**Self-driving guide with a 55-inch transparent OLED touch screen**

**Who and why**
- For malls, lobbies and exhibition halls. It leads visitors to a shop or stand and shows content that people can see through.

**Screen**
- The display kit is chosen: cell 704 x 1218 x 1.5 mm, upright, with its driver tails on one long edge.
- No frame across the top or the leading edge. No cable in sight.

**Getting about**
- 1 m/s on level indoor floors; 1:12 ramps, 8 mm thresholds, 35 mm lift gaps.
- Passes a door 800 mm wide and 2,000 mm high, and turns round in a lift car 1,100 mm wide.
- At most 120 kg.

**Safety**
- A level push of 100 N on the screen's face, 1,500 mm up, must not tip it.
- Sees legs over at least 230 degrees, and stops before stairs at any speed it uses.
- Latching emergency stops (ISO 13850) within reach from behind and from the screen's side.
- A person of 80 kg who steps on the base must not break it.

**Power**
- 38.4 V battery, average draw up to 260 W, at least 3 hours at that draw.
- Charges on our existing dock: two sprung contacts on its centreline, 74 and 98 mm above the floor. They reach 25 mm out, press with 20 N together and carry 5 A.
- One person changes the battery in 20 minutes with the screen in place.

**Business**
- 300 a year.
- Built cost up to €11,000, display included.
- We are a sheet-metal shop with an assembly bench. All tooling together may cost €20,000, and we have no moulding presses.

---

## What the brief asks of the base

I plan on 108.5 kg, or 1,064 N.

- Ramp: 1,064 x 0.083 = 88 N, plus about 20 N of rolling drag.
- Push: 100 N x (1,500 - 252) mm = 125 N m where the screen's foot meets the chassis.
- Energy: 260 W x 3 h = 780 Wh.

## Which way the glass faces, and where the wheels go

| Choice | Taken | Loses |
|---|---|---|
| Screen's direction | Along the travel: 572 mm wide over the side stop button | Across: 723 mm of glass leaves under 40 mm a side in the door |
| Drive axle | At mid-length: turning circle 936 mm | At the rear castors' line: about 1,390 mm, too big for the lift |
| Support | Four unsprung swivel castors, sprung drive wheels | Six unsprung wheels: at a ramp's foot the drive wheels hang 11 mm clear |
| Glass | One post at the rear edge, plus a sill | Sill alone: a 4 mm pane bends about 190 mm under the push; a 10 mm pane still bends 12 mm and adds 16 kg |

The price of the first choice is that someone walking straight behind sees the screen edge on.

## Keeping the tyres on the floor

With the castors 540 mm apart, a 1:12 kink asks 18.75 x 315 / 540 = 11 mm of the drive wheels. Each rides on a 105 mm trailing arm that swings 6.5 degrees each way, which gives 12 mm.

The spring is fitted at 56 mm from 87 free: 31 x 3.4 N/mm = 105 N. Over levers of 160 and 105 mm, and with the wheel's own weight, that puts about 200 N on the tyre. The pivot lies 73 mm up and ahead of the axle, so forward pull adds 73 / 105 = 0.7 of itself to the tyre's load.

| | Needed | Available |
|---|---|---|
| Ramp, steady | 108 N | 2 x 6 N m / 0.0825 m = 145 N rated |
| 8 mm threshold from rest | up to 240 N (estimate) | 436 N peak |
| Parked on the ramp | 88 N | 145 N from two spring-applied brakes |
| Speed | 1 m/s | 117 rpm on a 165 mm tyre |

Direct-drive hub motors need no reducer. Each has two 6003 bearings. The axle's flats sit in a slot under a bolted cap, which takes the torque reaction.

## A post that hides the tails

The post stands on the cell's tail edge, so the cables and source boards disappear inside it. An extruded body and clamp grip the glass between rubber pads. A screwed cover closes them into a box against twisting.

Above the foot, the body alone is weakest at the lowest cover screw, where its second moment of area is about 383,000 mm⁴. The push gives 100 x 1,115 x 56 / 383,000 = 16 MPa. Even tripled at the hole's edge, that is 49 MPa against a yield of 170 for 6063-T6.

The foot bolts through the top plate into two rails with screw lines 234 mm apart: 125 / 0.234 = 530 N a side, over three M6 screws. A bulkhead keeps the rails square there.

## Seeing legs and stairs

The lidar hangs in a slot and scans 138 mm above the floor. Pillars at the front would cut its view, so the band above the slot hangs from the top plate. The slot runs back to 72 mm ahead of the axle and leaves 264 degrees open.

From 1 m/s the brakes need 108.5 / (2 x 145) = 0.37 m, plus 0.1 m of delay. Two floor scanners look about 700 mm ahead of the front castors. Cliff sensors lead those castors by 121 mm, for 0.3 m/s where the scanners get no echo. A rubber safety edge runs round each end for creeping at 0.1 m/s.

## Covers without moulds

A mould for one cover this size would use up the tooling budget. The covers are therefore rolled and folded strips. Only the lip and sloping shoulder below the slot curve two ways, and they get the one forming tool.

| Pieces | Material | Process, and what it asks |
|---|---|---|
| Floor plate, castor bridge, rails, bulkhead | S235, 3 to 8 mm | Laser, brake where folded; straight bends, threads in jigs |
| Top plate | 5052 aluminium, 5 mm | Laser; stays flat |
| Skirt, brow, upper ring, slot wall | DC01, 1.5 mm | Laser, rolls, brake; reliefs beside each tab |
| Nose | ABS, 3 mm | Vacuum forming; 3 degrees of draft, 12 mm edges |
| Post body and clamp | 6063-T6 | Extrusion; open sections keep the dies cheap |
| Swing arms, pivot blocks | 6061-T6 | Milling, three set-ups |
| Pillars, props, spacers | 6061-T6 | Turning, threads at both ends |
| Deck halves, diffusers, front waist | Acrylic | Laser; flat profiles |
| Deck trays | S235, 2 mm | Laser |
| Contact bars and their block | Brass; acetal | Milling; sawn bar, drilled and pocketed |

Bought: display, glass, hub motors, castors, 25 Ah battery, driver, computers, sensors, safety edges, buttons and fasteners.

## Leads that let the covers come off

The motor cables leave through hollow axles and are clipped to the floor plate. Most other chassis leads are tied to slots in rails and top plate, and cross them in grommets. All leads from the skirt to the chassis pass one 14-way socket, unplugged from above. The brow's leads keep a 350 mm loop.

## Building and opening it

1. Floor plate, castors, rails, pivot blocks and safety edges.
2. Electronics, and the battery on its drawer.
3. Arms, springs and hub motors.
4. Depth camera, slot wall and nose.
5. Bulkhead, top plate, boards, lights and upper ring.
6. The finished screen, then brow, skirt and deck.

For a new battery, the deck lifts off its magnets. One plug and four screws free the skirt, four more the bulkhead and two the drawer. This costs a visible seam in each flank.

## Check against the brief

- **Screen edges, hidden cables:** met. The far corner of the 4 mm pane gives a few millimetres under a firm touch (estimate).
- **1 m/s:** met on level floor that the scanners can read, missed on any other, where it is held to 0.3 m/s. Which dark or polished floors those are is to be tested, and better scanners chosen for them.
- **Ramp:** drive and brakes suffice, and the rim clears the ramp's foot by 3 mm. There each tyre's load falls to about 110 N, so grip is to be tested.
- **Threshold and lift gap:** to be tested. Forward, the threshold needs a friction of up to about 0.45; in reverse 240 / (400 - 0.7 x 240) = 1.0, so it must cross forward. A castor that swivels over the gap can drop in, being 25 mm wide: wider castors, or a route that never turns or reverses there, must be settled.
- **Door and lift:** met, 572 x 1,775 mm in 800 x 2,000 and a 936 mm circle in 1,100.
- **120 kg:** 108.5 kg as drawn, but about 117 kg with the wider base that the push asks for: 0.1 x 0.77 m more of floor plate, top plate, trays and deck at 82 kg/m² is 6.3 kg, and covers and castor bridge add some 2 kg. Safety scanner and high stops come on top, so it is open until the first build is weighed.
- **100 N push:** by sum it tips at 1,064 x 0.162 / 1.5 = 115 N with the castors swung inward. The castors on the pusher's side start to lift earlier, at about 70 N, so it leans visibly. To be tested. A shove in a crowd can exceed that, which the stance as drawn misses. The castors must stand 50 mm further out on each side, in a wider base: 1,064 x 0.212 / 1.5 = 150 N. This takes about 8 of the 11.5 kg left, and the width grows to 672 mm and the turning circle to about 995 mm, which door and lift still take. Slot wall, covers and cable runs have to be worked out for it.
- **230 degrees:** met, 264, and about 254 between the flanks of the wider base. The safety scanner's own angle and size are to be checked against that.
- **Stairs:** by sum it stops in time on the level where the tyres find a friction of 0.5, since braking takes 0.7 of its force off their load. Down a ramp only 145 - 88 = 57 N is left to brake, and from 0.3 m/s it would stop in about 116 of 121 mm. Those 5 mm are too few, so the navigation computer holds it to 0.2 m/s there. Even at 117 kg, with 145 - 95 = 50 N left to brake, that needs 117 x 0.2² / (2 x 50) + 0.02 = 0.067 m. In reverse, at 0.1 m/s, it needs 14 mm of the 56 by which the rear cliff sensors lead. To be tested.
- **Safety edges:** they use about 7 of 8 mm of stroke at 0.1 m/s, and protect at no higher speed. Above it the protection of people is missed: they depend on ordinary sensors and the navigation computer, so the lidar must be a safety-rated scanner that cuts the drives itself; that costs more and may need a taller slot. At 0.1 m/s its field must narrow, since the door leaves the wider base 64 mm a side and the lift about 52. Down a ramp the edges, with 0.03 s of delay, would need 117 x 0.1² / (2 x 50) + 0.003 = 0.015 m, so creeping there is held to 0.05 m/s, which takes about 4 mm.
- **Stops:** missed for anyone standing upright. One at the rear and one on the screen's side latch, but they sit only 177 and 169 mm above the floor; none on the other flank. The covers are white, where ISO 13850 asks for yellow, so a yellow ring 41 mm across lies behind each. Two more must go on the post at about 1,000 mm, one toward the rear and one toward the screen's side, with yellow behind them too; their room in the post has to be worked out, since their contacts are 20 mm wide and the gap between post body and clamp only 15.
- **80 kg step:** steel trays on eight props a side. These stand on the 5 mm top plate, which juts 217 mm past the rails at the front, round the fan's hole: its bending there is to be worked out, then tested.
- **3 hours:** met with a new battery, 38.4 x 25 / 260 = 3.7 h; it must be replaced once it holds under 780 / 960 = 81%. The average of 260 W is to be measured, since a white picture alone can take 180 W.
- **Dock:** contact heights met. The bars lie 15 mm inside the rim, which leaves 10 mm of the contacts' reach. A buffer takes their 20 N into the frame, and each way of the skirt's socket is rated 9 A against 5 A.
- **Battery change:** ten screws to slide it out, and four more to swap it on its drawer; time to be tested.
- **Cost and tooling:** not costed. Nor is it shown that the bench can build 300 a year: the hours per robot have to be worked out. The safety scanner counts against the €11,000 and is to be priced first. Folded covers, two open extrusions and a single forming tool serve them.

## Not yet in the model that follows

- These hold up its release: high stops, wider stance, safety scanner.
- These are still to be chosen: floor scanners for dark or polished floors, and castors for the lift gap unless the route settles it.

design.py (build123d, millimetres) builds the pieces and their assembly, and ends with product, the parts list, where each made piece names the folder of its shop programs. Its other words: bodies: what moves as one, the first standing still; joins: how the copies of a body hold; joints: a tree, each at 0 in the pose drawn; stops: copies that meet at the end of a range; rolls: how it runs on the floor; springs: their two ends; cables: drawn only; order: each copy with the way it comes from, and how far; show: about six seconds of the product at work; along: threaded on before the wire is fixed; yearly: how many are made in a year; spec: the ratings, loads, sizes and flows of such a product; drives: what moves each axis. Part 1 of 5:

FILE: design.py
"""Guide robot with a 55-inch transparent OLED screen. +x is forward, the screen faces -y, the origin lies on the floor between the drive wheels."""
import math
from collections import defaultdict
from functools import cache

from build123d import *

# ---- Outline of the base in plan
HALF_L, HALF_W = 385, 280
REAR_R, FRONT_R, BOW_R = 60, 70, 1100
BOW_X = HALF_L - BOW_R  # centre of the bowed front
BOW_ANGLE = math.degrees(math.asin((HALF_W - FRONT_R) / (BOW_R - FRONT_R)))
CORNER_X = BOW_X + (BOW_R - FRONT_R) * math.cos(math.radians(BOW_ANGLE))  # centre of a front corner

# ---- Heights above the floor
SKIRT_Z, GROOVE_Z, RING_Z, DECK_Z, HEIGHT = 27, 252, 272, 372, 1775
LIP_Z, SLOT_FLOOR_Z, SLOT_TOP_Z = 58, 117, 166

# ---- Screws and grommets. Screws come with a nylon locking patch, which is not drawn
PITCH = {3: 0.5, 4: 0.7, 5: 0.8, 6: 1.0, 8: 1.25, 10: 1.5}
CLEAR = {3: 3.4, 4: 4.5, 5: 5.5, 6: 6.6, 8: 9}
HEADS = {"ISO4762": {3: (5.5, 3, 2.5), 4: (7, 4, 3), 5: (8.5, 5, 4), 6: (10, 6, 5), 8: (13, 8, 6)},  # across, high, key
         "ISO7380": {3: (5.7, 1.65, 2), 4: (7.6, 2.2, 2.5), 6: (10.5, 3.3, 4)},
         "ISO10642": {3: (6.72, 1.86, 2), 4: (8.96, 2.48, 2.5), 5: (11.2, 3.1, 3), 6: (13.44, 3.72, 4)}}
LOCK_NUTS = {6: (10, 5.2, 7), 8: (13, 6.8, 9.2)}  # ISO 7040: across flats, hexagon, high
WASHER_M8, WASHER_M4, WASHER_M3, WASHER_M6 = (16, 8.4, 1.6), (9, 4.3, 0.8), (9, 3.2, 0.8), (30, 6.4, 1.5)  # ISO 7089 twice, ISO 7093, a penny washer
CLINCH_HOLE, CLINCH_BODY = {4: 5.4, 6: 8.75}, {4: (7.9, 2), 6: (11, 4)}  # self-clinching nuts
GROMMET, WIDE_GROMMET, GROMMET_LIP = (30, 24, 37), (45, 38, 52), 2.2  # hole, bore, flange. The wide one passes the plugs of the skirt's and the motor's leads, 35 and 30 across corners
TIE_SLOT, TIE_PITCH, TIE_MOUNT = (8, 5), 12, (19, 19, 4)  # a cable tie goes through a pair of slots, or through a mount

# ---- Covers
SKIN_T, SKIN_R = 1.5, 1.5  # sheet and its inside bend radius
SEAM = 0.5  # between the covers; the formed nose cannot be one piece with the rolled skirt
TAB_W, TAB_HOLE, TAB_SLOT, TAB_MOUTH = 22, 13, 5.6, 10  # the covers' tabs, their screws or pins from the outside, and the slots for the pins
FLANK_TAB, REAR_TAB, TAB_LIFT, LUG = (-240, -110), (110, 165), 1, (30, 22, 18)  # the skirt hangs from its lugs, and its tabs and rear edge clear the floor plate
RING_FLANGE, RING_FLANGE_W, RING_HOLE, RING_SCREWS = (-250, 230), 24, 15, (-210, 40, 190)
SLOT_TIP_X, SLOT_ANGLE, SLOT_APEX_R = 72, 38, 60  # the V-shaped wall behind the lidar
SLOT_APEX_X = SLOT_TIP_X + (HALF_W - SKIN_T) * math.tan(math.radians(SLOT_ANGLE))
WALL_ARCH, WALL_RETURN, WALL_TAB_Y, WALL_TAB_L, WALL_SCREW_PITCH = (250, 85), 16, 196, 24, 92  # its arch over the castor bridge, its ends behind the skirt, its feet on both sides of a pivot block
CEILING_T, CEILING_LAP, WALL_GAP, BROW_PILLARS = 3, 10, 1, [(x, s * y) for x, y in ((150, 222), (330, 110)) for s in (-1, 1)]
NOSE_T, NOSE_DRAFT, SHOULDER_ANGLE, NOSE_EDGE_R, NOSE_BAND = 3, 3, 50, 12, 62
LIP_IN = (LIP_Z - SKIRT_Z) * math.tan(math.radians(NOSE_DRAFT))
SHOULDER_IN = LIP_IN + (SLOT_FLOOR_Z - LIP_Z) / math.tan(math.radians(SHOULDER_ANGLE))
NOSE_POSTS, NOSE_POST_L = [(x, s * y) for x, y in ((270, 90), (255, 205)) for s in (-1, 1)], 6
WINDOW_Z, WINDOW = 89, (78, 22)  # for the depth camera
WAIST_H, WAIST_IN, WAIST_W, FRONT_WAIST_W, REAR_WAIST_W = RING_Z - GROOVE_Z, 5, 20, 12, 5
LIGHT_REAR_X, LIGHT_FRONT_X, LIGHT_Y, LIGHT_IN, LIGHT_W, LIGHT_GAP = -261, 239, 142, 1, 10, 0.3
LED_T, LED_H, LED_SHORT = 2, 10, 4
CUP_D, CUP_DEEP, CUP_WALL, CUP_FLANGE = 46, 15, 2, 54
STOP_HOLE, POWER_HOLE, JACK_HOLE, AERIAL_HOLE = 16.2, 19.2, 12.2, 6.5
STOP_RING = (41, 21, 0.5)  # the yellow behind a stop button, round its collar
FLANK_STOP = (-216, 169)  # x, z
POCKET_AT, JACK_AT, AERIAL_AT = (-112, 177), (110, 118), (-175, 332)  # y, z on the rear face
AERIAL_D, AERIAL_L = 20, 9
POCKET, POCKET_R, POCKET_T, POCKET_BUTTONS = (134, 66, 20), 6, 2, 64  # the recess for the power and stop buttons; the stop stands 7 proud, so that a flat palm latches it
METER_AT, METER = (0, 168), (52, 34, 18)  # cut-out and depth
BEACON_AT, BEACON = (0, 127), (26, 9, 14)
USB_AT, USB, USB_MOUTH, USB_TONGUE = [(150, 346), (150, 326)], (19, 10, 18), (12.5, 5.1, 9), (11.1, 1.8, 8.4)  # USB type A receptacle
CONTACT_Z, CONTACT_L, CONTACT_H, CONTACT_PROUD, CONTACT_SCREW_Y, CONTACT_THREAD, CONTACT_PLAY = (74, 98), 84, 10, 2, 20, 5.5, 0.3
BLOCK_Z, BLOCK, BLOCK_SCREWS = 77, (104, 68, 12), [(-16, 53), (16, 53)]
CONTACT_SEAT = CONTACT_H - SKIN_T - CONTACT_PROUD  # depth of the bars' pockets
TERMINAL_Y, TERMINAL_D, TERMINAL_L, TERMINAL_HOLE, TERMINAL_THREAD = 34, 8, 6, 8.5, 10  # a boss on each bar reaches through the block, and the lead's lug is screwed onto it
DOCK_BUFFER, DOCK_STUD_L, DOCK_SQUEEZE = (25, 15), 18, 0.5  # behind the contact block, it takes the dock's push into the frame
SOCKET_AT, SOCKET, SOCKET_MOUTH, SOCKET_BRACKET, SOCKET_HOLE, SOCKET_PLUG_H = (-356, 190, 232), (36, 14, 22), (30.6, 9.6, 10), (60, 46, 18), (26, 52), 40  # all the skirt's leads end here
LATCH_W, LATCH_T, LATCH_BARB, LATCH_Z, SOCKET_PLAY = 6, 1.2, (0.6, 3), -3, 0.1  # of the skirt's plug
SKIRT_TIES, SKIRT_TIE_Z, FLANK_TIE_X = (-190, -20, 120), 228, -280
EDGE_T, EDGE_Z, EDGE_H, EDGE_WRAP = 13, 17, 9, 60  # the dark rim under the covers: a safety edge round each end and so many degrees into the corners. It gives 8 before anything rigid touches
EDGE_NECK, EDGE_BEAD, EDGE_SQUEEZE = (3, 1.5), (3, 3), 0.3  # its foot, wide and deep, which a carrier clamps under the floor plate
BACKING_T, BACKING_W, EDGE_SCREW_IN, EDGE_SCREW_Y, EDGE_SCREW_ANGLE, CLIFF_NOTCH = 5, 20, 13, (50, 150), 35, 16  # carrier and floor plate back the edge over its whole height
EDGE_LEAD_Y, EDGE_NOTCH = -104, (25, 6)  # for the edges' leads
SIGN_X, SIGN_L, SIGN_FACE, SIGN_FOOT, SIGN_ANGLE, SIGN_T, SIGN_R, SIGN_Y = -40, 176, 106, 60, 30, 2, 3, -103

# ---- Frame
FLOOR_T, FLOOR_IN, TOP_T, TOP_IN = 6, 5, 5, 2.5
FLOOR_TAIL = 9  # the floor plate runs on at the rear, so that the safety edge leads aerial, charge socket and stop button
TOP_Z = GROOVE_Z - TOP_T
CASTOR_X, CASTOR_Y, REAR_CASTOR_X, REAR_CASTOR_Y, CASTOR_WELL = 255, 185, -285, 198, 140
CARRIER_T, CARRIER_MARGIN, SPACER_D, SPACER_R, SPACER_ANGLE, SPACER_THREAD = 8, 12, 16, 82, 145, 14  # a rear castor's carrier stands on three spacers round the well
BRIDGE_T, BRIDGE_R, BRIDGE_FLAT, BRIDGE_W, BRIDGE_L, WING_W, WING_L, BRIDGE_SCREWS = 8, 12, 70, 170, 192, 68, 450, (168, 120)
RAIL_T, RAIL_R, RAIL_Y, RAIL_W = 3, 3, 97, 33
RAIL_X0, RAIL_X1, RAIL_HEEL_X = -354, 165, -340
RAIL_TIES = [(x, 48) for x in (-330, -255, -180, -60, 10, 153)] + [(x, 226) for x in (-160, -60, 70)]  # x, z
FLOOR_TIE_X, FLOOR_TIE_Y, CLIFF_TIE_Y = (CASTOR_X - 45, CASTOR_X + 45), -97, 138  # tie mounts on the floor plate keep the front sensors' leads out of the castors' swing
RAIL_SCREW_Y, RAIL_FOOT_X, RAIL_TOP_X, ACCESS_D = 117, (-155, -20, 125), (-240, -90, 55, 148), 14
BULKHEAD_X, BULKHEAD_Z, BULKHEAD_H, BULKHEAD_T, BULKHEAD_PLAY, BULKHEAD_FLANGE, BULKHEAD_WINDOW = -285, 120, 124, 4, 0.2, 36, (100, 60)
BULKHEAD_SCREWS = [(BULKHEAD_X - 24, z) for z in (135, 225)]  # x, z
RAIL_GROMMET, RAIL_PLUG_WAY = (24, 216), (-220, 205)  # x, z
TOP_GROMMETS, TOP_PLUG_WAY = [(60, -175), (115, 175)], (-305, 200)
TOP_TIES = [(-240, 216), (-120, 216), (-40, 172), (50, 172)]
VENTS_AT, VENT, VENT_PITCH, VENT_COUNT = (200, -175), (70, 6), 12, 7
BATTERY, BATTERY_FLANGE, BATTERY_SCREWS = (260, 175, 165), (290, 135, 4.5), (276, 100)
BATTERY_PLUG_Z, BATTERY_PLUGS = 110, {"power": (30, 0, 24, 14), "data": (-40, 0, 12, 7)}  # on its rear face
DRAWER_T, DRAWER_W, DRAWER_X1, DRAWER_LIP, DRAWER_GRIP, DRAWER_GRIP_Z = 4, 190, 157, 85, (90, 20), 33  # the battery slides out backward on it
DRAWER_X0 = SKIN_T + BLOCK[2] + DOCK_BUFFER[1] - DOCK_SQUEEZE - HALF_L
DRAWER_SCREWS, DRAWER_STUDS, FLOOR_WINDOW = [(-335, -60), (-335, 60)], [(146, -80), (146, 80)], (260, 150)
STUD_D, STUD_HEAD, STUD_HEAD_T, STUD_LEAD_IN, STUD_SLOT, STUD_MOUTH = 11, 20, 3, 1, 11.6, 17
STUD_NECK = DRAWER_T + 0.5
BRACKET_T, BRACKET_R = 2, 2

# ---- Drive and suspension
# The body stands on four rigid castors. Each drive wheel rides on a sprung trailing arm, whose pivot lies ahead of it and high, so that driving forward presses the tyre down
WHEEL_D, WHEEL_W, WHEEL_Y, WHEEL_WELL = 165, 50, 230, (150, 60)
AXLE_Z, AXLE_D, AXLE_FLATS, AXLE_BORE, AXLE_END = WHEEL_D / 2, 17, 14, 9, -75  # 6.5-inch hub motor's axle, in 6003 bearings
RIM_D, MAGNET_D, AIR_GAP, STATOR_D, STATOR_BORE, STACK, SLOTS, POLES = 130, 119, 0.7, 111, 76, 24, 27, 30
HUB_W, HUB_WALL, WEB_T, BEARING_D, BEARING_W, BEARING_RACE = 48, 4, 6, 35, 10, 22.8
BRAKE_BORE, BRAKE_D, BRAKE_LINING, BRAKE_GAP = 47, 67, 3, 0.2
PIVOT_X, PIVOT_Z, ARM_Y, ARM_BAR, ARM_TAIL, SWING = 105, 73, 175, 30, 80, 6.5  # the wheel moves 12 up and down
PIVOT_HOLE, BUSH_SEAT, AXLE_SLOT, LEAD_IN = 12.02, 14, 17.2, 0.4
CAP_L, CAP_T, CAP_SCREW_X = 50, 15, 17
CLEVIS_L, CLEVIS_H, CLEVIS_GAP, CLEVIS_FLOOR, CLEVIS_INNER, CLEVIS_SCREW_X, DOWEL_Y, DOWEL_D, DOWEL_L = 44, 62, 32.4, 14, 18, 13, 10, 5, 12
ROD_X, ROD_D, ROD_L, ROD_SLOT, ROD_THREAD = -55, 10, 115, (15, 11), 14
ROD_SLOT_X = (PIVOT_X - ROD_X) / math.cos(math.radians(SWING))  # from the pivot
SPRING_WIRE, SPRING_D, SPRING_COILS, SPRING_FREE, SPRING_SEAT = 2.5, 26, 9, 87, (26.5, 2)  # 3.4 N/mm and 105 N as fitted: with the wheel's own weight, 200 N on the tyre
SPRING_Z, ROD_TOP_Z = PIVOT_Z + ARM_BAR / 2 - SPRING_SEAT[1], SKIRT_Z + ROD_L
DOWEL_PRESS, DOWEL_SLIP, DOWEL_SLOT = DOWEL_D - 0.03, DOWEL_D + 0.04, (DOWEL_D + 1, DOWEL_D + 0.08)
CLIP_X, CLIP_Y = -130, 145  # the clip of a motor's cable, on the floor plate
BUFFER_D, BUFFER_BORE, BUFFER_L, BUMP_L = 18, 9.6, 11.5, 36.5  # rubber stops under and over the arm; the upper one also guides the spring

# ---- Screen
POST_X0, POST_X1, POST_Y0, POST_Y1, POST_CAP_T = -374, -312, -10, 68, 3
GLASS_X0, GLASS_X1, GLASS_Z0, GLASS_T, PAD_T = -346, 377, 330, 4, 2  # the glass's back lies on y = 0
GLASS_Z1 = HEIGHT - POST_CAP_T - 3  # room under the cap for a pane that is 2 long
OLED_X0, OLED_X1, OLED_Z0, OLED_Z1, FILM_T, OLED_T = -330, 374, 548, 1766, 0.5, 1.5  # lit over 680.4 x 1209.6, 4.2 in from the three free edges: that begins 1.4 clear of the post
FOOT_T, FOOT_X1, FOOT_W, FOOT_SCREW_X, CHEEK_H, GUSSET = 8, -296, 260, (-343, -325, -307), 96, (82, 90, 12)
POST_Z = GROOVE_Z + FOOT_T
POST_L = HEIGHT - POST_CAP_T - POST_Z
POST_WALL, POST_RIB_X, POST_BOSS, POST_SCREW_X, POST_BOLT_X = 3, -348, (12, 8), -355, -323
CHEEK_SCREWS, CHEEK_BOLTS = [(POST_SCREW_X, z) for z in (278, 310, 342)], [(POST_BOLT_X, z) for z in (278, 310)]  # x, z
CLAMP_X0, CLAMP_X1, CLAMP_FOOT_T, CLAMP_WEB_T, CLAMP_LIP = -361.5, -332, 4, 3, (15, 6)
CLAMP_SCREW_X, CLAMP_SCREW_Z, CLAMP_THREAD, CAP_THREAD = -353, [*range(365, 1641, 85), 1762], 7.2, 8
COVER_T, COVER_R, COVER_Z0, COVER_EDGE_Y, COVER_LIP, COVER_SCREW_X, COVER_SCREW_Z = 3, 4, 350, 6, 13.5, (-367, -340.5), range(385, 1746, 85)
COVER_Y = POST_Y1 - COVER_T
CAP_SCREWS = [(-365, -4), (-368, 61)]
BAR_Z, BAR, BAR_SCREW_Z, LENS_Z, LENS_HOLE, MIC_Z, MIC_HOLE = 1700, (12, 100, 4.5), (1656, 1728), 1742, 8, range(1668, 1717, 16), 2.5  # camera and microphones
FRONT_PAD_W, BACK_PAD_X, BACK_PAD = 32, -335.5, (4, 2.5)  # the clamp squeezes the back pad by a fifth: it is narrow and of 50 Shore A, so that the screws pull the clamp home
CELL_PAD_X, CELL_PAD = -320.5, (6, 5.5)  # foam between the cover's lip and the cell's unlit ledge, squeezed to 4
SOURCE_BOARD, SOURCE_Y, SOURCE_Z, TAIL_W, TAIL_FOOT, TAIL_PITCH = (570, 36, 1.2), 40, (865, 1449), 50, 7, 146
TOUCH_Z, TOUCH = 460, (110, 40, 1.6)
SILL_X, SILL_L, SILL_T, SILL_FOOT, SILL_TOP, SILL_GAP = 33, 650, 3, 44, 26, GLASS_T + 2 * PAD_T
SILL_FOOT_SCREWS, SILL_TOP_SCREWS, SILL_BOLTS = ((-290, -97, 97, 290), 34), ((-270, 0, 270), 17), (-260, -87, 87, 260)
SILL_WINDOW, SILL_WINDOWS, SILL_GROMMETS, SILL_WINDOW_Z = (90, 30), (-90, 90), (-180, 0, 180), 286  # for the fan's air and the cables
SILL_BAR_H, SILL_PAD = 20, (20, 3)  # the foam pads are squeezed by a third
SILL_SET = 2.5  # the bar's bolts lie in slots: it is raised to the glass once post and sill are screwed down
GLASS_Y = -GLASS_T / 2

# ---- Deck
DECK_T, DECK_GAP, TAPE, TAPE_Y, TRAY_T, TRAY_IN, DECK_PLAY = 5, 1, (640, 20, 3), (85, 160, 240), 2, 6, 1  # the deck lies over the ring, and the gap takes a blade to lift it
TRAY_Z = DECK_Z - DECK_T - TAPE[2] - TRAY_T
PILLAR_D, PILLAR_X, PILLAR_Y, PILLAR_THREAD = 12, (-290, -20, 270), 243, 10
DECK_PILOTS, PILOT_SLOT = [(-350, 232), (345, 130)], (10, 6)  # a screw's head on each of these props locates the tray, one in a hole and one in a slot
DECK_PROPS = [*DECK_PILOTS, (-155, PILLAR_Y), (125, PILLAR_Y), *[(x, 85) for x in (-265, -100, 75, 230)]]  # under each half, so that it bears a person
DECK_MAGNET = (16, 5)  # six hold each half, which lifts at its edge with 60 N
DECK_MAGNET_Z = TRAY_Z - DECK_MAGNET[1]

# ---- Electronics. Plugs: name: (x, y, length, width)
PLUG_H, EAR, EAR_T, STANDOFF_L, PCB_T, PCB_HOLE_IN = 10, 10, 2.5, 8, 1.6, 4
DRIVER = (130, 97, 31), {"supply": (-5, 28, 22, 11), "bus": (40, 28, 18, 9), "left motor": (-45, 28, 28, 11), "right motor": (15, -2, 28, 11), "stop": (48, -2, 10, 7)}
NAVIGATOR = (120, 100, 42), {"supply": (-42, 36, 14, 9), "bus": (-42, 16, 14, 9), "network": (-42, -4, 16, 13), "lidar": (42, 36, 16, 13), "camera": (42, -4, 14, 8),
                             "battery": (0, 36, 12, 7), "signals": (0, 16, 20, 7), "gyro": (0, -4, 12, 7), "rear edge": (21, -4, 8, 7), "front edge": (21, 16, 8, 9), "floor": (42, 16, 16, 7), "scanners": (21, 36, 10, 7)}
CONVERTER = (110, 75, 35), {"in": (38, 20, 20, 10), "panel": (0, 20, 20, 10), "out": (-38, 20, 20, 10)}
GYRO = (36, 36, 16), {"data": (0, 0, 12, 7)}
CLIFF, CLIFF_X, REAR_CLIFF_X, CLIFF_HOLE = ((26, 18, 14), {"data": (0, 0, 10, 6)}), 346, -371, 12  # one looks down through the floor plate beyond each castor
SCANNER_AT, SCANNER_DIP = (330, 150, 161), 15  # two look ahead from under the slot's ceiling, above the lidar's plane, for drops and feet; their axes meet the floor 700 ahead of the front castors
SCANNER, SCANNER_FLANGE, SCANNER_SCREW_Y, SCANNER_WINDOW, SCANNER_PLUG = (26, 14, 10), 44, 17, (10, 6, 0.5), (10, 6, 8)
SCANNER_FOOT, SCANNER_FOOT_SCREW, SCANNER_HOLE = 26, 18, (21, 47)  # their brackets' feet reach back over the ceiling
PLAYER = (146, 100), {"supply": (56, 40, 12, 9), "video": (30, 40, 16, 7), "network": (62, 0, 14, 16), "touch": (-20, 40, 14, 7), "camera": (-45, 40, 14, 7), "usb 1": (-64, 14, 7, 14), "usb 2": (-64, -8, 7, 14),
                      "aerial": (-45, -40, 6, 6), "left sound": (62, -24, 7, 10), "right sound": (40, -40, 10, 7)}
SCALER = (180, 100), {"supply": (78, 10, 11, 20), "video": (20, -40, 16, 7), "aux": (50, -40, 12, 9), "panel": (-80, 0, 8, 34)}
TIMER = (130, 70), {"panel": (56, 0, 8, 34), "lower": (-55, -14, 7, 22), "upper": (-40, 14, 7, 22), "supply": (15, 24, 20, 9), "panel supply": (-15, 24, 16, 9)}
POWER_BOARD = (170, 110)
POWER_PLUGS = {"battery": (64, 42), "driver": (-64, 42), "converter": (-18, 46), "skirt": (74, -12), "signals": (54, -47), "stop": (30, -47), "navigator": (-68, -47), "lights": (-38, -47), "fan": (-24, -47)}
LIDAR_X, LIDAR, LIDAR_DOME, LIDAR_HOLE, LIDAR_SCREWS, LIDAR_FEET_Y = 322, (60, 60, 48), (56, 50, 45), 58, 40, 47  # it hangs dome down, and scans 14 above the dome's tip
CAMERA, CAMERA_BACK, CAMERA_SCREW_Y, CAMERA_FOOT_X, CAMERA_FOOT_SCREWS = (90, 25, 25), 4.5, 22.5, 277, [(285, -24), (285, 24)]
SPEAKERS_AT, SPEAKER_GAP, GRILLE, FAN_AT = [(250, -165), (250, 165)], 4, (5, 9), (205, 175)
GASKET = (79, 70, 4)  # foam under each loudspeaker, squeezed to 2.8

UP, DOWN, FORE, AFT, LEFT, RIGHT = (0, 0, 1), (0, 0, -1), (1, 0, 0), (-1, 0, 0), (0, 1, 0), (0, -1, 0)
ON, UNDER = (Align.CENTER, Align.CENTER, Align.MIN), (Align.CENTER, Align.CENTER, Align.MAX)
SIDES = (-1, 1)


# ---------------------------------------------------------------- Catalogue units: castor, buttons, socket, fan, loudspeaker, bush, shoulder screw, cable clip, ring terminal, spring washer

CASTOR_D = 75  # wheel diameter
CASTOR_W = 25  # tread width
CASTOR_H = 100  # total height, floor to plate top
CASTOR_PL = 77  # plate length
CASTOR_PW = 67  # plate width
CASTOR_PT = 2.5  # plate thickness
CASTOR_HX = 61.5  # bolt holes apart, along the plate's length
CASTOR_HY = 51.5  # bolt holes apart, along its width
CASTOR_HOLE = 8.2  # bolt hole
CASTOR_OFF = 30  # axle behind the swivel axis
CASTOR_HUB = 32  # hub length, between the fork's legs
CASTOR_AXLE = 8  # axle bolt
CASTOR_T = 2.5  # fork sheet thickness
CASTOR_RACE = 50  # diameter of the swivel bearing
CASTOR_RH = 9  # height of the swivel bearing


def make_castor_plate():
    with BuildPart() as plate:
        with Locations((0, 0, -CASTOR_PT / 2)):
            Box(CASTOR_PL, CASTOR_PW, CASTOR_PT)
        fillet(plate.edges().filter_by(Axis.Z), 2.5 * CASTOR_PT)
        with GridLocations(CASTOR_HX, CASTOR_HY, 2, 2):
            Hole(CASTOR_HOLE / 2)
        with Locations((0, 0, -CASTOR_PT)):  # upper ball race
            Cone(0.36 * CASTOR_RACE, 0.46 * CASTOR_RACE, 0.45 * CASTOR_RH, rotation=(180, 0, 0), align=ON)
        floor = CASTOR_PT + CASTOR_RH + CASTOR_T
        with Locations((0, 0, -floor / 2 - 0.2)):  # king pin, riveted under the fork
            Cylinder(CASTOR_AXLE / 2 + 1, floor + 0.4 - CASTOR_PT)
        with Locations((0, 0, -floor - 0.2)):
            Cone(0.8 * CASTOR_AXLE + 1, 0.6 * CASTOR_AXLE, 0.3 * CASTOR_AXLE, rotation=(180, 0, 0), align=ON)
        Cylinder(0.8 * CASTOR_AXLE, CASTOR_PT, mode=Mode.SUBTRACT)  # the pin's head lies sunk in the plate
    return plate.part


def make_castor_fork():
    top, axle = -CASTOR_PT - CASTOR_RH, CASTOR_D / 2 - CASTOR_H
    with BuildPart() as fork:
        with BuildSketch(Plane.YZ):  # bent sheet: a crown and two legs
            with Locations((0, top - CASTOR_H)):
                RectangleRounded(CASTOR_HUB + 2 * CASTOR_T, 2 * CASTOR_H, 2.5 * CASTOR_T)
                RectangleRounded(CASTOR_HUB, 2 * CASTOR_H - 2 * CASTOR_T, 1.5 * CASTOR_T, mode=Mode.SUBTRACT)
        extrude(amount=2 * CASTOR_D, both=True)
        with BuildSketch(Plane.XZ):  # outline from the side
            with Locations((-CASTOR_OFF, axle)):
                Circle(1.3 * CASTOR_AXLE)
            with Locations((0, top - CASTOR_RH / 2)):
                Rectangle(CASTOR_RACE, CASTOR_RH)
            make_hull()
        extrude(amount=CASTOR_D, both=True, mode=Mode.INTERSECT)
        with Locations((0, 0, top)):  # lower ball race
            Cone(CASTOR_RACE / 2, 0.46 * CASTOR_RACE, 0.5 * CASTOR_RH, align=ON)
        with Locations((0, 0, top)):
            Cylinder(CASTOR_AXLE / 2 + 1.1, 3 * CASTOR_RH, mode=Mode.SUBTRACT)
        with Locations(Location((-CASTOR_OFF, 0, axle), (90, 0, 0))):
            Cylinder(CASTOR_AXLE / 2, CASTOR_HUB + 2 * CASTOR_T + 1.6 * CASTOR_AXLE)
        for side in (-1, 1):  # bolt head and nut
            with BuildSketch(Plane((-CASTOR_OFF, side * (CASTOR_HUB / 2 + CASTOR_T), axle), (1, 0, 0), (0, side, 0))):
                RegularPolygon(0.8 * CASTOR_AXLE, 6, major_radius=False)
            extrude(amount=0.65 * CASTOR_AXLE)
    return fork.part


def make_castor_wheel():
    with BuildPart() as wheel:
        with Locations(Location((-CASTOR_OFF, 0, CASTOR_D / 2 - CASTOR_H), (90, 0, 0))):
            Cylinder(CASTOR_D / 2, CASTOR_W)
        fillet(wheel.edges().filter_by(GeomType.CIRCLE), 0.16 * CASTOR_W)
        for side in (-1, 1):
            with Locations(Location((-CASTOR_OFF, side * CASTOR_W / 2, CASTOR_D / 2 - CASTOR_H), (90, 0, 0))):
                Cylinder(0.38 * CASTOR_D, 0.06 * CASTOR_W, mode=Mode.SUBTRACT)  # the rim lies in from the tread
                Cylinder(0.33 * CASTOR_D, 0.6 * CASTOR_W, mode=Mode.SUBTRACT)
        with Locations(Location((-CASTOR_OFF, 0, CASTOR_D / 2 - CASTOR_H), (90, 0, 0))):
            Cylinder(0.9 * CASTOR_AXLE + 2, CASTOR_HUB - 0.4)
            Cylinder(CASTOR_AXLE / 2 + 0.1, 2 * CASTOR_HUB, mode=Mode.SUBTRACT)
    return wheel.part


STOP_D = 16  # threaded body in the hole
STOP_COLLAR = 20  # collar diameter
STOP_COLLAR_H = 5  # collar height
STOP_HEAD = 30  # mushroom head diameter
STOP_HEAD_H = 14  # head height
STOP_RISE = 27  # head's top above the panel
STOP_TRAVEL = 4  # travel to the latch
STOP_PANEL = 2  # panel thickness that it is drawn for
STOP_MAX_PANEL = 3.5  # thickest panel
STOP_NUT = 20  # fixing ring diameter
STOP_NUT_H = 4  # fixing ring height
STOP_DEEP = 28  # depth behind the panel's front, without solder tabs
STOP_BLOCK_W = 8.8  # width of one contact block
STOP_BLOCK_L = 17.8  # length of the contact blocks
STOP_BLOCKS = 2  # contact blocks side by side
STOP_TERM_W = 2.8  # solder tab's width
STOP_TERM_T = 0.5  # solder tab's thickness
STOP_TERM_L = 6  # solder tab's length


def make_stop_body():
    with BuildPart() as body:
        Cylinder(STOP_COLLAR / 2, STOP_COLLAR_H, align=ON)
        fillet(body.edges().group_by(Axis.Z)[-1], 1.2)
        Cylinder(STOP_D / 2, STOP_MAX_PANEL + STOP_NUT_H + 2, rotation=(180, 0, 0), align=ON)
        with Locations((0, 0, STOP_COLLAR_H)):
            Cylinder(0.41 * STOP_D + 0.15, 2 * STOP_TRAVEL + 2, mode=Mode.SUBTRACT)  # the head's stem slides here
    return body.part


def make_stop_head():
    with BuildPart() as head:
        with Locations((0, 0, STOP_RISE - STOP_HEAD_H / 2)):
            Cylinder(STOP_HEAD / 2, STOP_HEAD_H)
        fillet(head.edges().group_by(Axis.Z)[-1], 0.5 * STOP_HEAD_H)
        fillet(head.edges().group_by(Axis.Z)[0], 1.5)
        with Locations((0, 0, STOP_COLLAR_H - 0.8)):
            Cylinder(0.41 * STOP_D, STOP_RISE - STOP_COLLAR_H - 2, align=ON)
        with BuildSketch(Plane.XY.offset(STOP_RISE)):  # arrows that show the way to turn
            for a in (0, 120, 240):
                SlotArc(CenterArc((0, 0), 0.19 * STOP_HEAD, a, 60), 0.035 * STOP_HEAD)
                with Locations(Location((0.19 * STOP_HEAD * math.cos(math.radians(a)), 0.19 * STOP_HEAD * math.sin(math.radians(a)), 0), (0, 0, a + 30))):
                    RegularPolygon(0.07 * STOP_HEAD, 3)
        extrude(amount=-0.7, mode=Mode.SUBTRACT)
    return head.part


def make_stop_nut():
    with BuildPart() as nut:
        with Locations((0, 0, -STOP_PANEL - STOP_NUT_H / 2)):
            Cylinder(STOP_NUT / 2, STOP_NUT_H)
            with PolarLocations(STOP_NUT / 2, 12):
                Cylinder(0.05 * STOP_NUT, STOP_NUT_H, mode=Mode.SUBTRACT)
            Cylinder(STOP_D / 2, STOP_NUT_H, mode=Mode.SUBTRACT)
    return nut.part


def make_stop_contacts():
    top = -STOP_MAX_PANEL - STOP_NUT_H - 2
    with BuildPart() as contacts:
        with Locations((0, 0, top - 3)):
            Box(STOP_COLLAR, STOP_COLLAR, 6)  # coupling on the body's end
        fillet(contacts.edges().filter_by(Axis.Z), 2)
        with Locations((0, 0, (top - 6 - STOP_DEEP) / 2)):
            with GridLocations(STOP_BLOCK_W, 0, STOP_BLOCKS, 1):
                Box(STOP_BLOCK_W - 0.3, STOP_BLOCK_L, STOP_DEEP + top - 6)
        with Locations((0, 0, -STOP_DEEP - STOP_TERM_L / 2)):
            with GridLocations(STOP_BLOCK_W, STOP_BLOCK_L - 1.6 * STOP_TERM_W, STOP_BLOCKS, 2):
                Box(STOP_TERM_W, STOP_TERM_T, STOP_TERM_L)
    return contacts.part


POWER_BARREL = 19  # barrel thread, major diameter
POWER_HEAD = 22  # head diameter
POWER_HEAD_H = 2  # head height
POWER_BUTTON = 14.5  # button diameter
POWER_RAISE = 0.3  # how far the button stands above the head
POWER_TRAVEL = 2.5  # button travel
POWER_THREAD_L = 16  # threaded length behind the panel's front
POWER_DEPTH = 30  # depth behind the panel's front, without the tabs
POWER_TABS = [[-4.75, 0], [0, 0], [4.75, 0], [0, -4.75], [0, 4.75]]  # tabs' places, x and y
POWER_TAB_L = 7  # tab length
POWER_NUT = 22  # nut across flats
POWER_PANEL = 2  # panel thickness for which the nut is drawn
POWER_RING = [16.9]  # diameter of the light ring


def make_power_body():
    with BuildPart() as body:
        with Locations((0, 0, POWER_HEAD_H / 2)):
            Cylinder(POWER_HEAD / 2, POWER_HEAD_H)
        chamfer(body.edges().sort_by(Axis.Z)[-1], 0.8)
        with Locations((0, 0, -POWER_THREAD_L / 2)):
            Cylinder(POWER_BARREL / 2, POWER_THREAD_L)
        with Locations((0, 0, -POWER_DEPTH / 2)):
            Cylinder(POWER_BARREL / 2 - 1, POWER_DEPTH)  # plastic switch block
        with Locations(*[(x, y, -POWER_DEPTH - POWER_TAB_L / 2) for x, y in POWER_TABS]):
            Box(0.5, 2.8, POWER_TAB_L)
        with Locations(*[Location((x, y, -POWER_DEPTH - POWER_TAB_L + 2), (0, 90, 0)) for x, y in POWER_TABS]):
            Cylinder(0.6, 1, mode=Mode.SUBTRACT)
        for ring in POWER_RING:  # light ring round the button
            with Locations((0, 0, POWER_HEAD_H)):
                Cylinder(ring / 2, 0.5, mode=Mode.SUBTRACT)
        with Locations((0, 0, POWER_HEAD_H - 2.6 - POWER_TRAVEL)):
            Cylinder(POWER_BUTTON / 2 + 0.1, 9, align=ON, mode=Mode.SUBTRACT)
    return body.part


def make_power_button():
    with BuildPart() as button:
        with Locations((0, 0, POWER_HEAD_H - 2.5)):
            Cylinder(POWER_BUTTON / 2, 2.5 + POWER_RAISE, align=ON)
        fillet(button.edges().sort_by(Axis.Z)[-1], 0.25)
    return button.part


def make_power_nut():
    with BuildPart() as nut:
        with BuildSketch(Plane.XY.offset(-POWER_PANEL)):
            RegularPolygon(POWER_NUT / 2, 6, major_radius=False)
            Circle(POWER_BARREL / 2 + 0.04, mode=Mode.SUBTRACT)
        extrude(amount=-3)
    return nut.part


JACK_RING = 3  # pins on the circle
JACK_PC = 5.4  # pins' circle
JACK_PIND = 1  # pin diameter
JACK_THREAD = 12  # thread, pitch 1 mm
JACK_FRONT = 9.5  # from the panel's back to the front end
JACK_FLANGE = 15  # flange diameter
JACK_FT = 2  # flange thickness
JACK_REAR = 12  # diameter behind the flange
JACK_BACK = 6.5  # from the panel's back to the insert's end
JACK_CUP = 3.5  # length of the solder cups
JACK_L = 19.5  # length overall
JACK_INSIDE = 9.6  # bore for the plug
JACK_NUT = 14  # nut across flats
JACK_NUTT = 2  # nut thickness


def make_jack_shell():
    with BuildPart() as shell:
        with BuildSketch(Plane.XY.offset(-JACK_BACK)):
            Circle(JACK_REAR / 2)
        extrude(amount=JACK_BACK)
        with BuildSketch(Plane.XY.offset(-JACK_FT)):
            Circle(JACK_FLANGE / 2)
        extrude(amount=JACK_FT)
        with BuildSketch():
            Circle(JACK_THREAD / 2)
        extrude(amount=JACK_FRONT)
        chamfer(shell.faces().sort_by(Axis.Z)[-1].edges(), 0.4)
        Cylinder(JACK_INSIDE / 2, 3 * JACK_L, mode=Mode.SUBTRACT)
        with Locations((0, JACK_INSIDE / 2, 0)):  # the slot for the plug's key
            Box(2.2, 1.2, JACK_FRONT + 1, align=ON, mode=Mode.SUBTRACT)
    return shell.part


def make_jack_insert():
    with BuildPart() as insert:
        with Locations((0, 0, -JACK_BACK)):
            Cylinder(JACK_INSIDE / 2 + 0.02, JACK_BACK + 1, align=ON)
        with PolarLocations(JACK_PC / 2, JACK_RING, start_angle=90 + 180 / JACK_RING):
            Cylinder(JACK_PIND / 2 - 0.02, 3 * JACK_L, mode=Mode.SUBTRACT)
    return insert.part


def make_jack_pins():
    with BuildPart() as pins:
        with BuildSketch(Plane.XY.offset(-JACK_BACK - JACK_CUP)) as ends:
            with PolarLocations(JACK_PC / 2, JACK_RING, start_angle=90 + 180 / JACK_RING):
                Circle(JACK_PIND / 2)
        extrude(amount=JACK_L - 2)
        chamfer(pins.faces().group_by(Axis.Z)[-1].edges(), 0.2 * JACK_PIND)
        with BuildSketch(Plane.XY.offset(-JACK_BACK - JACK_CUP)):  # hollow ends for the solder
            with PolarLocations(JACK_PC / 2, JACK_RING, start_angle=90 + 180 / JACK_RING):
                Circle(0.32 * JACK_PIND)
        extrude(amount=JACK_CUP - 0.5, mode=Mode.SUBTRACT)
    return pins.part


def make_jack_nut():
    with BuildPart() as nut:
        with BuildSketch(Plane.XY.offset(2)):
            RegularPolygon(JACK_NUT / 2, 6, major_radius=False)
            Circle(JACK_THREAD / 2 + 0.04, mode=Mode.SUBTRACT)
        extrude(amount=JACK_NUTT)
    return nut.part


FAN_S = 80  # side of the square frame
FAN_T = 25  # depth of the frame
FAN_P = 71.5  # pitch of the four screw holes
FAN_HOLE = 4.3  # screw hole
FAN_FL = 4  # thickness of each of the two flanges
FAN_BORE = 76.4  # air duct's inner diameter
FAN_HUB = 35  # rotor hub's diameter
FAN_BLADES = 7  # blades
FAN_ARMS = 4  # struts that hold the motor
FAN_ARM = 3  # depth of the struts
FAN_WIRE = 1.4  # lead's outer diameter


def make_fan_frame():
    with BuildPart() as frame:
        with BuildSketch(Plane.XY, Plane.XY.offset(FAN_T - FAN_FL)):
            RectangleRounded(FAN_S, FAN_S, (FAN_S - FAN_P) * 0.42)
        extrude(amount=FAN_FL)
        with Locations((0, 0, FAN_T / 2)):
            Cylinder(FAN_S / 2 - 0.2, FAN_T)
            Cylinder(FAN_BORE / 2, FAN_T, mode=Mode.SUBTRACT)
        with Locations((0, 0, FAN_ARM / 2)):
            Cylinder(FAN_HUB / 2, FAN_ARM)  # motor's base, with the circuit board inside
        reach = (FAN_BORE + 1 - FAN_HUB) / 2 + 1
        for k in range(FAN_ARMS):
            with Locations(Location((0, 0, 0), (0, 0, 360 / FAN_ARMS * k - 90)) * Location((FAN_HUB / 2 - 1 + reach / 2, 0, FAN_ARM / 2))):
                Box(reach, 2 * FAN_WIRE + 1.4, FAN_ARM)
        with Locations(*[(x, y, FAN_T / 2) for x in (-FAN_P / 2, FAN_P / 2) for y in (-FAN_P / 2, FAN_P / 2)]):
            Cylinder(FAN_HOLE / 2 + 1.5, FAN_T)  # ribbed corners
            Cylinder(FAN_HOLE / 2, FAN_T, mode=Mode.SUBTRACT)
        with Locations((0, -FAN_HUB / 2 + 1 - FAN_S / 2, FAN_WIRE / 2)):
            Box(2 * FAN_WIRE + 0.1, FAN_S, FAN_WIRE + 0.1, mode=Mode.SUBTRACT)  # the leads' channel, out through the flange
    return frame.part


def make_fan_rotor():
    low, high = FAN_ARM + 0.4, FAN_T - 0.5
    tall, tip = high - low - 0.8, FAN_BORE / 2 - 0.012 * FAN_S - 0.1
    with BuildPart() as blade:
        for r, lean in ((FAN_HUB / 2 - 0.6, 48), (tip + 2, 28)):
            c, s = math.cos(math.radians(lean)), math.sin(math.radians(lean))
            half = tall / s / 2 * 0.94
            with BuildSketch(Plane((r, 0, (low + high) / 2), (0, c, s), (1, 0, 0))):
                with BuildLine():
                    ThreePointArc((-half, 0), (0, half * 0.14 + 0.5 + FAN_S / 150), (half, 0))
                    ThreePointArc((half, 0), (0, half * 0.14), (-half, 0))
                make_face()
        loft()
        with Locations((0, 0, (low + high) / 2)):
            Cylinder(tip, high - low, mode=Mode.INTERSECT)
    with BuildPart() as rotor:
        with Locations((0, 0, (low + high) / 2)):
            Cylinder(FAN_HUB / 2, high - low)
        fillet(rotor.edges().group_by(Axis.Z)[-1], FAN_HUB * 0.04)
        for k in range(FAN_BLADES):
            add(blade.part.rotate(Axis.Z, 360 / FAN_BLADES * k))
    return rotor.part


def make_fan_leads():
    start, end = -FAN_HUB / 2 + 0.9, -FAN_S / 2 - 12  # the first 12 mm of about 300
    with BuildPart() as leads:
        with Locations(*[Location((x, (start + end) / 2, FAN_WIRE / 2), (90, 0, 0)) for x in (-FAN_WIRE / 2, FAN_WIRE / 2)]):
            Cylinder(FAN_WIRE / 2 - 0.02, start - end)
    return leads.part


SPEAKER_W = 78  # frame's width, both ways
SPEAKER_DEEP = 34  # depth behind the flange
SPEAKER_CUT = 73  # cut-out
SPEAKER_PITCH = 63  # between the screw holes, both ways
SPEAKER_HOLE = 4  # screw hole
SPEAKER_TRAY = 20  # basket depth
SPEAKER_MAG = 50  # magnet diameter
SPEAKER_MAG_T = 8  # magnet thickness
SPEAKER_MAG_ID = 22  # magnet's hole
SPEAKER_PLATE = 3  # thickness of each steel plate at the magnet


def make_speaker_frame():
    a, b = SPEAKER_CUT / 2 - 1.5, min(SPEAKER_MAG / 2 + 3, SPEAKER_CUT / 2 - 2)
    with BuildPart() as frame:
        with BuildSketch(Plane.XZ):  # 0.8 mm sheet, pressed to a bowl
            with BuildLine():
                Polyline((0, -SPEAKER_TRAY), (b, -SPEAKER_TRAY), (a + 0.9, 0), (a + 0.9, 0.8), (a, 0.8), (b - 0.9, -SPEAKER_TRAY + 0.8), (0, -SPEAKER_TRAY + 0.8), close=True)
            make_face()
        revolve(axis=Axis.Z)
        with PolarLocations((a + b) / 2, 4):
            with Locations((0, 0, -SPEAKER_TRAY * 0.48)):
                Box(12, SPEAKER_CUT * 0.42, SPEAKER_TRAY * 0.5, mode=Mode.SUBTRACT)  # windows behind the cone
        with BuildSketch():
            with BuildSketch(mode=Mode.PRIVATE) as rounds:
                Circle(SPEAKER_W / 2)
                with GridLocations(SPEAKER_PITCH, SPEAKER_PITCH, 2, 2):
                    Circle(SPEAKER_HOLE)
            make_hull(rounds.sketch.edges())
            Circle(a, mode=Mode.SUBTRACT)
            with GridLocations(SPEAKER_PITCH, SPEAKER_PITCH, 2, 2):
                Circle(SPEAKER_HOLE / 2, mode=Mode.SUBTRACT)
        extrude(amount=0.8)
        with Locations((0, 0, -SPEAKER_TRAY), (0, 0, -SPEAKER_TRAY - SPEAKER_PLATE - SPEAKER_MAG_T)):
            Cylinder(SPEAKER_MAG / 2 - 1, SPEAKER_PLATE, align=UNDER)
        with Locations((0, 0, -SPEAKER_TRAY)):
            Cylinder(SPEAKER_MAG_ID / 2 - 2, SPEAKER_DEEP - SPEAKER_TRAY, align=UNDER)  # the pole
    return frame.part


def make_speaker_magnet():
    with BuildPart() as magnet:
        with Locations((0, 0, -SPEAKER_TRAY - SPEAKER_PLATE)):
            Cylinder(SPEAKER_MAG / 2, SPEAKER_MAG_T, align=UNDER)
            Cylinder(SPEAKER_MAG_ID / 2, SPEAKER_MAG_T, align=UNDER, mode=Mode.SUBTRACT)
        chamfer(magnet.edges().filter_by(GeomType.CIRCLE), 0.5)
    return magnet.part


def make_speaker_cone():
    a, c, low, roll = SPEAKER_CUT / 2 - 1.5, SPEAKER_MAG_ID / 2 - 1.4, -SPEAKER_TRAY + 2.5, 0.08 * SPEAKER_W
    with BuildPart() as cone:
        with BuildSketch(Plane.XZ):  # edge, half-round roll, cone and dust cap: one curve drawn twice, 0.4 mm apart
            with BuildLine():
                for z in (0.8, 1.2):
                    Line((a + 1.5, z), (a - 0.5, z))
                    ThreePointArc((a - 0.5, z), (a - 0.5 - roll / 2, z + 0.35 * roll), (a - 0.5 - roll, z))
                    Line((a - 0.5 - roll, z), (c, low + z))
                    ThreePointArc((c, low + z), (c / 2, low + z + 0.26 * c), (0, low + z + 0.35 * c))
                Line((a + 1.5, 0.8), (a + 1.5, 1.2))
                Line((0, low + 0.35 * c + 0.8), (0, low + 0.35 * c + 1.2))
            make_face()
        revolve(axis=Axis.Z)
        with BuildSketch(Plane.XY.offset(0.8)):  # the card ring that holds the edge down
            Circle(SPEAKER_W / 2 - 0.5)
            Circle(a + 0.5, mode=Mode.SUBTRACT)
            with GridLocations(SPEAKER_PITCH, SPEAKER_PITCH, 2, 2):
                Circle(SPEAKER_HOLE, mode=Mode.SUBTRACT)
        extrude(amount=1.2)
    return cone.part


def make_speaker_terminals():
    inner = SPEAKER_MAG / 2 - 0.9
    long = min(SPEAKER_CUT / 2 - 0.8, SPEAKER_MAG / 2 + 8) - inner  # so that the tags pass the cut-out
    with BuildPart() as terminals:
        with Locations((0, -inner, -SPEAKER_TRAY)):
            Box(10, 2.8, 1, align=(Align.CENTER, Align.MAX, Align.MAX))  # fibre board under the bowl's floor
        with Locations((-3, -inner, -SPEAKER_TRAY - 1), (3, -inner, -SPEAKER_TRAY - 1)):
            Box(2.4, long, 0.5, align=(Align.CENTER, Align.MAX, Align.MAX))
    return terminals.part


BUSH_BORE = 12  # shaft diameter
BUSH_OD = 14  # housing bore
BUSH_L = 12  # length in all, flange included
BUSH_FLANGE = 20  # flange diameter
BUSH_T = 1  # flange thickness
BUSH_CH = 0.8  # length of the lead-in outside


def make_pivot_bush():
    with BuildPart() as bush:
        with Locations((0, 0, BUSH_T - BUSH_L)):
            Cylinder(BUSH_OD / 2, BUSH_L, align=ON)
        chamfer(bush.edges().filter_by(GeomType.CIRCLE).sort_by(Axis.Z)[0], BUSH_CH, BUSH_CH * math.tan(math.radians(30)), reference=bush.faces().filter_by(GeomType.CYLINDER)[0])
        Cylinder(BUSH_FLANGE / 2, BUSH_T, align=ON)
        Cylinder(BUSH_BORE / 2, 3 * BUSH_L, mode=Mode.SUBTRACT)
        rims = bush.edges().filter_by(GeomType.CIRCLE)
        chamfer(rims.group_by(Axis.Z)[-1].sort_by(SortBy.RADIUS)[0], 0.3 * BUSH_T)
        fillet(rims.group_by(Axis.Z)[-1].sort_by(SortBy.RADIUS)[-1], 0.2 * BUSH_T)
    return bush.part


SHOULDER_D = 12  # shoulder diameter, h8
SHOULDER_L = 40  # shoulder length, +0.25 / 0
SHOULDER_M = 10  # thread, major diameter
SHOULDER_PITCH = 1.5  # thread pitch
SHOULDER_B = 16  # thread length below the shoulder, neck included
SHOULDER_NECK = 7.91  # neck diameter between thread and shoulder
SHOULDER_NECKW = 3  # neck length, without thread
SHOULDER_RELIEF = 2  # grinding relief under the head, where the shoulder doesn't guide
SHOULDER_HEAD = 18  # head diameter
SHOULDER_K = 8  # head height
SHOULDER_HEX = 6  # hexagon socket, across flats
SHOULDER_SOCKET = 4.9  # socket depth


def make_pivot_screw():
    with BuildPart() as screw:
        with Locations((0, 0, SHOULDER_L + SHOULDER_K)):
            Cylinder(SHOULDER_HEAD / 2, SHOULDER_K, align=UNDER)
        chamfer(screw.edges().group_by(Axis.Z)[-1], 0.04 * SHOULDER_HEAD)
        with BuildSketch(Plane.XY.offset(SHOULDER_L + SHOULDER_K)):
            RegularPolygon(SHOULDER_HEX / 2, 6, major_radius=False)
        extrude(amount=-SHOULDER_SOCKET, mode=Mode.SUBTRACT)
        with Locations((0, 0, SHOULDER_L)):
            Cylinder(0.47 * SHOULDER_D, SHOULDER_RELIEF, align=UNDER)
        with Locations((0, 0, SHOULDER_L - SHOULDER_RELIEF)):
            Cylinder(SHOULDER_D / 2, SHOULDER_L - SHOULDER_RELIEF, align=UNDER)  # the ground shoulder
        chamfer(screw.edges().group_by(Axis.Z)[0], 0.03 * SHOULDER_D)
        Cylinder(SHOULDER_NECK / 2, SHOULDER_NECKW, align=UNDER)
        with Locations((0, 0, -SHOULDER_NECKW)):
            Cylinder(SHOULDER_M / 2, SHOULDER_B - SHOULDER_NECKW, align=UNDER)  # the thread, at its major diameter
        chamfer(screw.edges().group_by(Axis.Z)[0], 0.6 * SHOULDER_PITCH)
    return screw.part


CLIP_D = 7  # diameter of the cable, pipe or hose that it holds
CLIP_W = 12  # width of the steel band
CLIP_T = 0.8  # thickness of the band
CLIP_LINER = 1.5  # thickness of the rubber under the band
CLIP_BEND = 1.5  # inner radius of the upper leg's bend
CLIP_HOLE = 5.3  # screw hole
CLIP_HX = 12.0  # from the bundle's axis to the screw
CLIP_END = 18.0  # from the bundle's axis to the legs' end
CLIP_RUN = 4.36  # straight rubber on the lower leg
CLIP_ARC = 278  # how far the rubber goes round the loop
CLIP_WIDE = 14.4  # width over the rubber

def make_clip_band():
    r, b = CLIP_D / 2 + CLIP_LINER + CLIP_T / 2, CLIP_BEND + CLIP_T / 2  # to the middle of the band: the loop, the upper leg's bend
    zl, zu = r + CLIP_T / 2, 1.5 * CLIP_T + 0.2
    fall = math.asin((zl - zu - b) / (r + b))
    xb = (r + b) * math.cos(fall)
    deg = math.degrees(fall)
    with BuildPart() as band:
        with BuildLine(Plane.XZ) as path:
            Line((CLIP_END, CLIP_T / 2), (0, CLIP_T / 2))
            CenterArc((0, zl), r, -90, -270 - deg)
            CenterArc((xb, zu + b), b, 180 - deg, 90 + deg)
            Line((xb, zu), (CLIP_END, zu))
        with BuildSketch(Plane(origin=(CLIP_END, 0, CLIP_T / 2), x_dir=(0, 1, 0), z_dir=(-1, 0, 0))):
            Rectangle(CLIP_W, CLIP_T)
        sweep(path=path.line)
        with Locations((CLIP_HX, 0)):
            Cylinder(CLIP_HOLE / 2, 10, mode=Mode.SUBTRACT)
        fillet(band.edges().filter_by(Axis.Z).group_by(Axis.X)[-1], 0.4 * CLIP_W)  # the legs' rounded ends
    return band.part


def make_clip_liner():
    r = CLIP_D / 2 + CLIP_LINER  # the band's inside
    zl = r + CLIP_T
    with BuildPart() as liner:
        with BuildSketch(Plane.YZ) as channel:  # a channel that grips the band's edges
            with Locations((0, (CLIP_T + CLIP_LINER - 0.8) / 2)):
                Rectangle(CLIP_WIDE, CLIP_T + CLIP_LINER + 0.8)
            with Locations((0, CLIP_T / 2)):
                Rectangle(CLIP_W + 0.1, CLIP_T + 0.1, mode=Mode.SUBTRACT)
            with Locations((0, -0.5)):
                Rectangle(CLIP_W - 4, 1.2, mode=Mode.SUBTRACT)
        extrude(amount=CLIP_RUN)
        revolve(channel.sketch, axis=Axis((0, 0, zl), (0, 1, 0)), revolution_arc=CLIP_ARC)
        split(bisect_by=Plane.XY)  # the screw presses the lips flat on the face below
    return liner.part


TAG_HOLE = 4.3  # hole in the palm
TAG_B = 8  # palm width
TAG_T = 1.6  # palm thickness
TAG_L = 18  # length overall
TAG_TUBE = 4.2  # tube diameter
TAG_INNER = 2.6  # tube bore
TAG_BARREL = 7  # tube length for the crimp


def make_ring_terminal():
    end = TAG_L - TAG_B / 2
    with BuildPart() as lug:
        with BuildSketch():
            Circle(TAG_B / 2)
            with Locations((TAG_B / 4, 0)):
                Rectangle(TAG_B / 2 + 0.2, TAG_B)
            Circle(TAG_HOLE / 2, mode=Mode.SUBTRACT)
        extrude(amount=TAG_T)
        with BuildSketch(Plane.YZ.offset(TAG_B / 2)):  # the flat palm opens into the tube
            with Locations((0, TAG_T / 2)):
                RectangleRounded(TAG_B, TAG_T, 0.2 * TAG_T)
        with BuildSketch(Plane.YZ.offset(end - TAG_BARREL)):
            with Locations((0, TAG_TUBE / 2)):
                RectangleRounded(TAG_TUBE, TAG_TUBE, TAG_TUBE / 2 - 0.02)  # as good as round
        loft()
        with BuildSketch(Plane.YZ.offset(end - TAG_BARREL)):
            with Locations((0, TAG_TUBE / 2)):
                Circle(TAG_TUBE / 2)
        extrude(amount=TAG_BARREL)
        with BuildSketch(Plane.YZ.offset(end)):
            with Locations((0, TAG_TUBE / 2)):
                Circle(TAG_INNER / 2)
        extrude(amount=-TAG_BARREL, mode=Mode.SUBTRACT)
        with Locations((end - TAG_BARREL + 1.3, 0, TAG_TUBE)):
            Cylinder(0.8, TAG_TUBE, mode=Mode.SUBTRACT)  # to see that the wire is home
    return lug.part


LOCK_OD = 7.6  # outer diameter, greatest
LOCK_S = 0.9  # thickness, pressed flat
LOCK_B = 1.5  # width of the section


def make_spring_washer():
    with BuildPart() as washer:
        Cylinder(LOCK_OD / 2, LOCK_S, align=ON)
        Cylinder(LOCK_OD / 2 - LOCK_B, 3 * LOCK_S, mode=Mode.SUBTRACT)
        with Locations(Location((LOCK_OD / 2, 0, LOCK_S / 2), (30, 0, 0))):  # the slanting split
            Box(LOCK_OD / 2, 0.12 * LOCK_B + 0.1, 4 * LOCK_S, mode=Mode.SUBTRACT)
    return washer.part


# ---------------------------------------------------------------- Shared sketches and places

def at(x, y, z, way=UP, across=None):
    """A place whose z axis points that way."""
    return Location(Plane((x, y, z), x_dir=across or (LEFT if way in (FORE, AFT) else FORE), z_dir=way))


def on_rear(y, z):
    """A place on the rear face, looking out, with its y axis up."""
    return at(-HALF_L, y, z, AFT, RIGHT)


def level(points, z, way=UP):
    return [at(x, y, z, way) for x, y in points]


def grid(dx, dy):
    return [(i * dx / 2, j * dy / 2) for i in SIDES for j in SIDES]


def spots(place, points, z=0):
    """Points of a placed part, in the product's frame."""
    return [(place * Location((x, y, z))).position for x, y in points]


def flat(points):
    return [(p.X, p.Y) for p in points]


def ear_holes(unit):
    length, width, _ = unit[0]
    return grid(length + EAR, width - 2 * EAR) if width > 50 else [(s * (length + EAR) / 2, 0) for s in SIDES]


def board_holes(size):
    return grid(size[0] - 2 * PCB_HOLE_IN, size[1] - 2 * PCB_HOLE_IN)


@cache
def plan(inset=0, tail=0):
    """The base's outline, set in by so much, and longer at the rear by tail."""
    with BuildSketch() as outline:
        side, rear = HALF_W - inset, inset - HALF_L - tail
        front = BOW_X + math.sqrt((BOW_R - inset) ** 2 - side ** 2)
        with BuildLine():
            Polyline((front, side), (rear, side), (rear, -side), (front, -side))
            ThreePointArc((front, -side), (HALF_L - inset, 0), (front, side))
        make_face()
        fillet(outline.vertices().filter_by(lambda v: v.X > 0), FRONT_R - inset)
        fillet(outline.vertices().group_by(Axis.X)[0], max(REAR_R - inset, 1))
    return outline.sketch


def band(inset, width, x0=-HALF_L, x1=HALF_L, y0=-HALF_W, y1=HALF_W):
    """A strip along the outline, as far as it lies within these limits."""
    outer, inner = plan(inset), plan(inset + width)
    with BuildSketch() as strip:
        add(outer)
        add(inner, mode=Mode.SUBTRACT)
        if (x0, x1, y0, y1) != (-HALF_L, HALF_L, -HALF_W, HALF_W):
            with Locations((x0, y0)):
                Rectangle(x1 - x0, y1 - y0, align=Align.MIN, mode=Mode.INTERSECT)
    return strip.sketch


def floor_corner(end, inset, angle):
    """A point so far in from the floor plate's edge and so many degrees round its left corner, at the front (1) or the rear (-1)."""
    x, radius = (CORNER_X, FRONT_R) if end > 0 else (REAR_R - HALF_L - FLOOR_TAIL, REAR_R)
    reach = radius - FLOOR_IN - inset
    return x + end * reach * math.cos(math.radians(angle)), HALF_W - radius + reach * math.sin(math.radians(angle))


def floor_end(end, inset, y):
    """The same between the corners."""
    return BOW_X + math.sqrt((BOW_R - FLOOR_IN - inset) ** 2 - y ** 2) if end > 0 else FLOOR_IN + inset - HALF_L - FLOOR_TAIL, y


def rim_strip(end, inset, width):
    """A strip round that end of the floor plate, cut off square in the corners."""
    outer, inner = plan(FLOOR_IN + inset, FLOOR_TAIL), plan(FLOOR_IN + inset + width, FLOOR_TAIL)
    left = [floor_corner(end, 2 * BACKING_W, EDGE_WRAP), floor_corner(end, -HALF_W, EDGE_WRAP)]
    with BuildSketch() as strip:
        add(outer)
        add(inner, mode=Mode.SUBTRACT)
        Polygon(*[*[(x, -y) for x, y in left], *left[::-1]][::end], align=None, mode=Mode.INTERSECT)
    return strip.sketch


def beside(path, distance):
    """The corners of a line that runs so far to the left of path."""
    points = [Vector(p) for p in path]
    normals = [Vector(a.Y - b.Y, b.X - a.X).normalized() for a, b in zip(points, points[1:])]
    pairs = zip([normals[0], *normals], [*normals, normals[-1]])
    return [p + (m + n) * (distance / (1 + m.dot(n))) for p, (m, n) in zip(points, pairs)]


def bent(path, thickness, *radii):
    """Section of a sheet that lies to the left of path and is bent at its corners with that inside radius, or with one for each."""
    one, other = beside(path, 0), beside(path, thickness)
    with BuildSketch() as section:
        with BuildLine():
            Polyline(*other[::-1], *one, close=True)
        make_face()
        for k in range(1, len(path) - 1):
            radius = radii[(k - 1) % len(radii)]
            turns_left = (one[k] - one[k - 1]).cross(one[k + 1] - one[k]).Z > 0
            fillet(section.vertices().sort_by_distance(one[k])[0], radius + thickness * turns_left)
            fillet(section.vertices().sort_by_distance(other[k])[0], radius + thickness * (not turns_left))
    return section.sketch


def hat(span, height, length):
    """Path of a hat section, along its inside."""
    return [(-length / 2, 0), (-span / 2, 0), (-span / 2, height), (span / 2, height), (span / 2, 0), (length / 2, 0)]


def drill_depth(size, thread):
    return thread + 2 * PITCH[size]
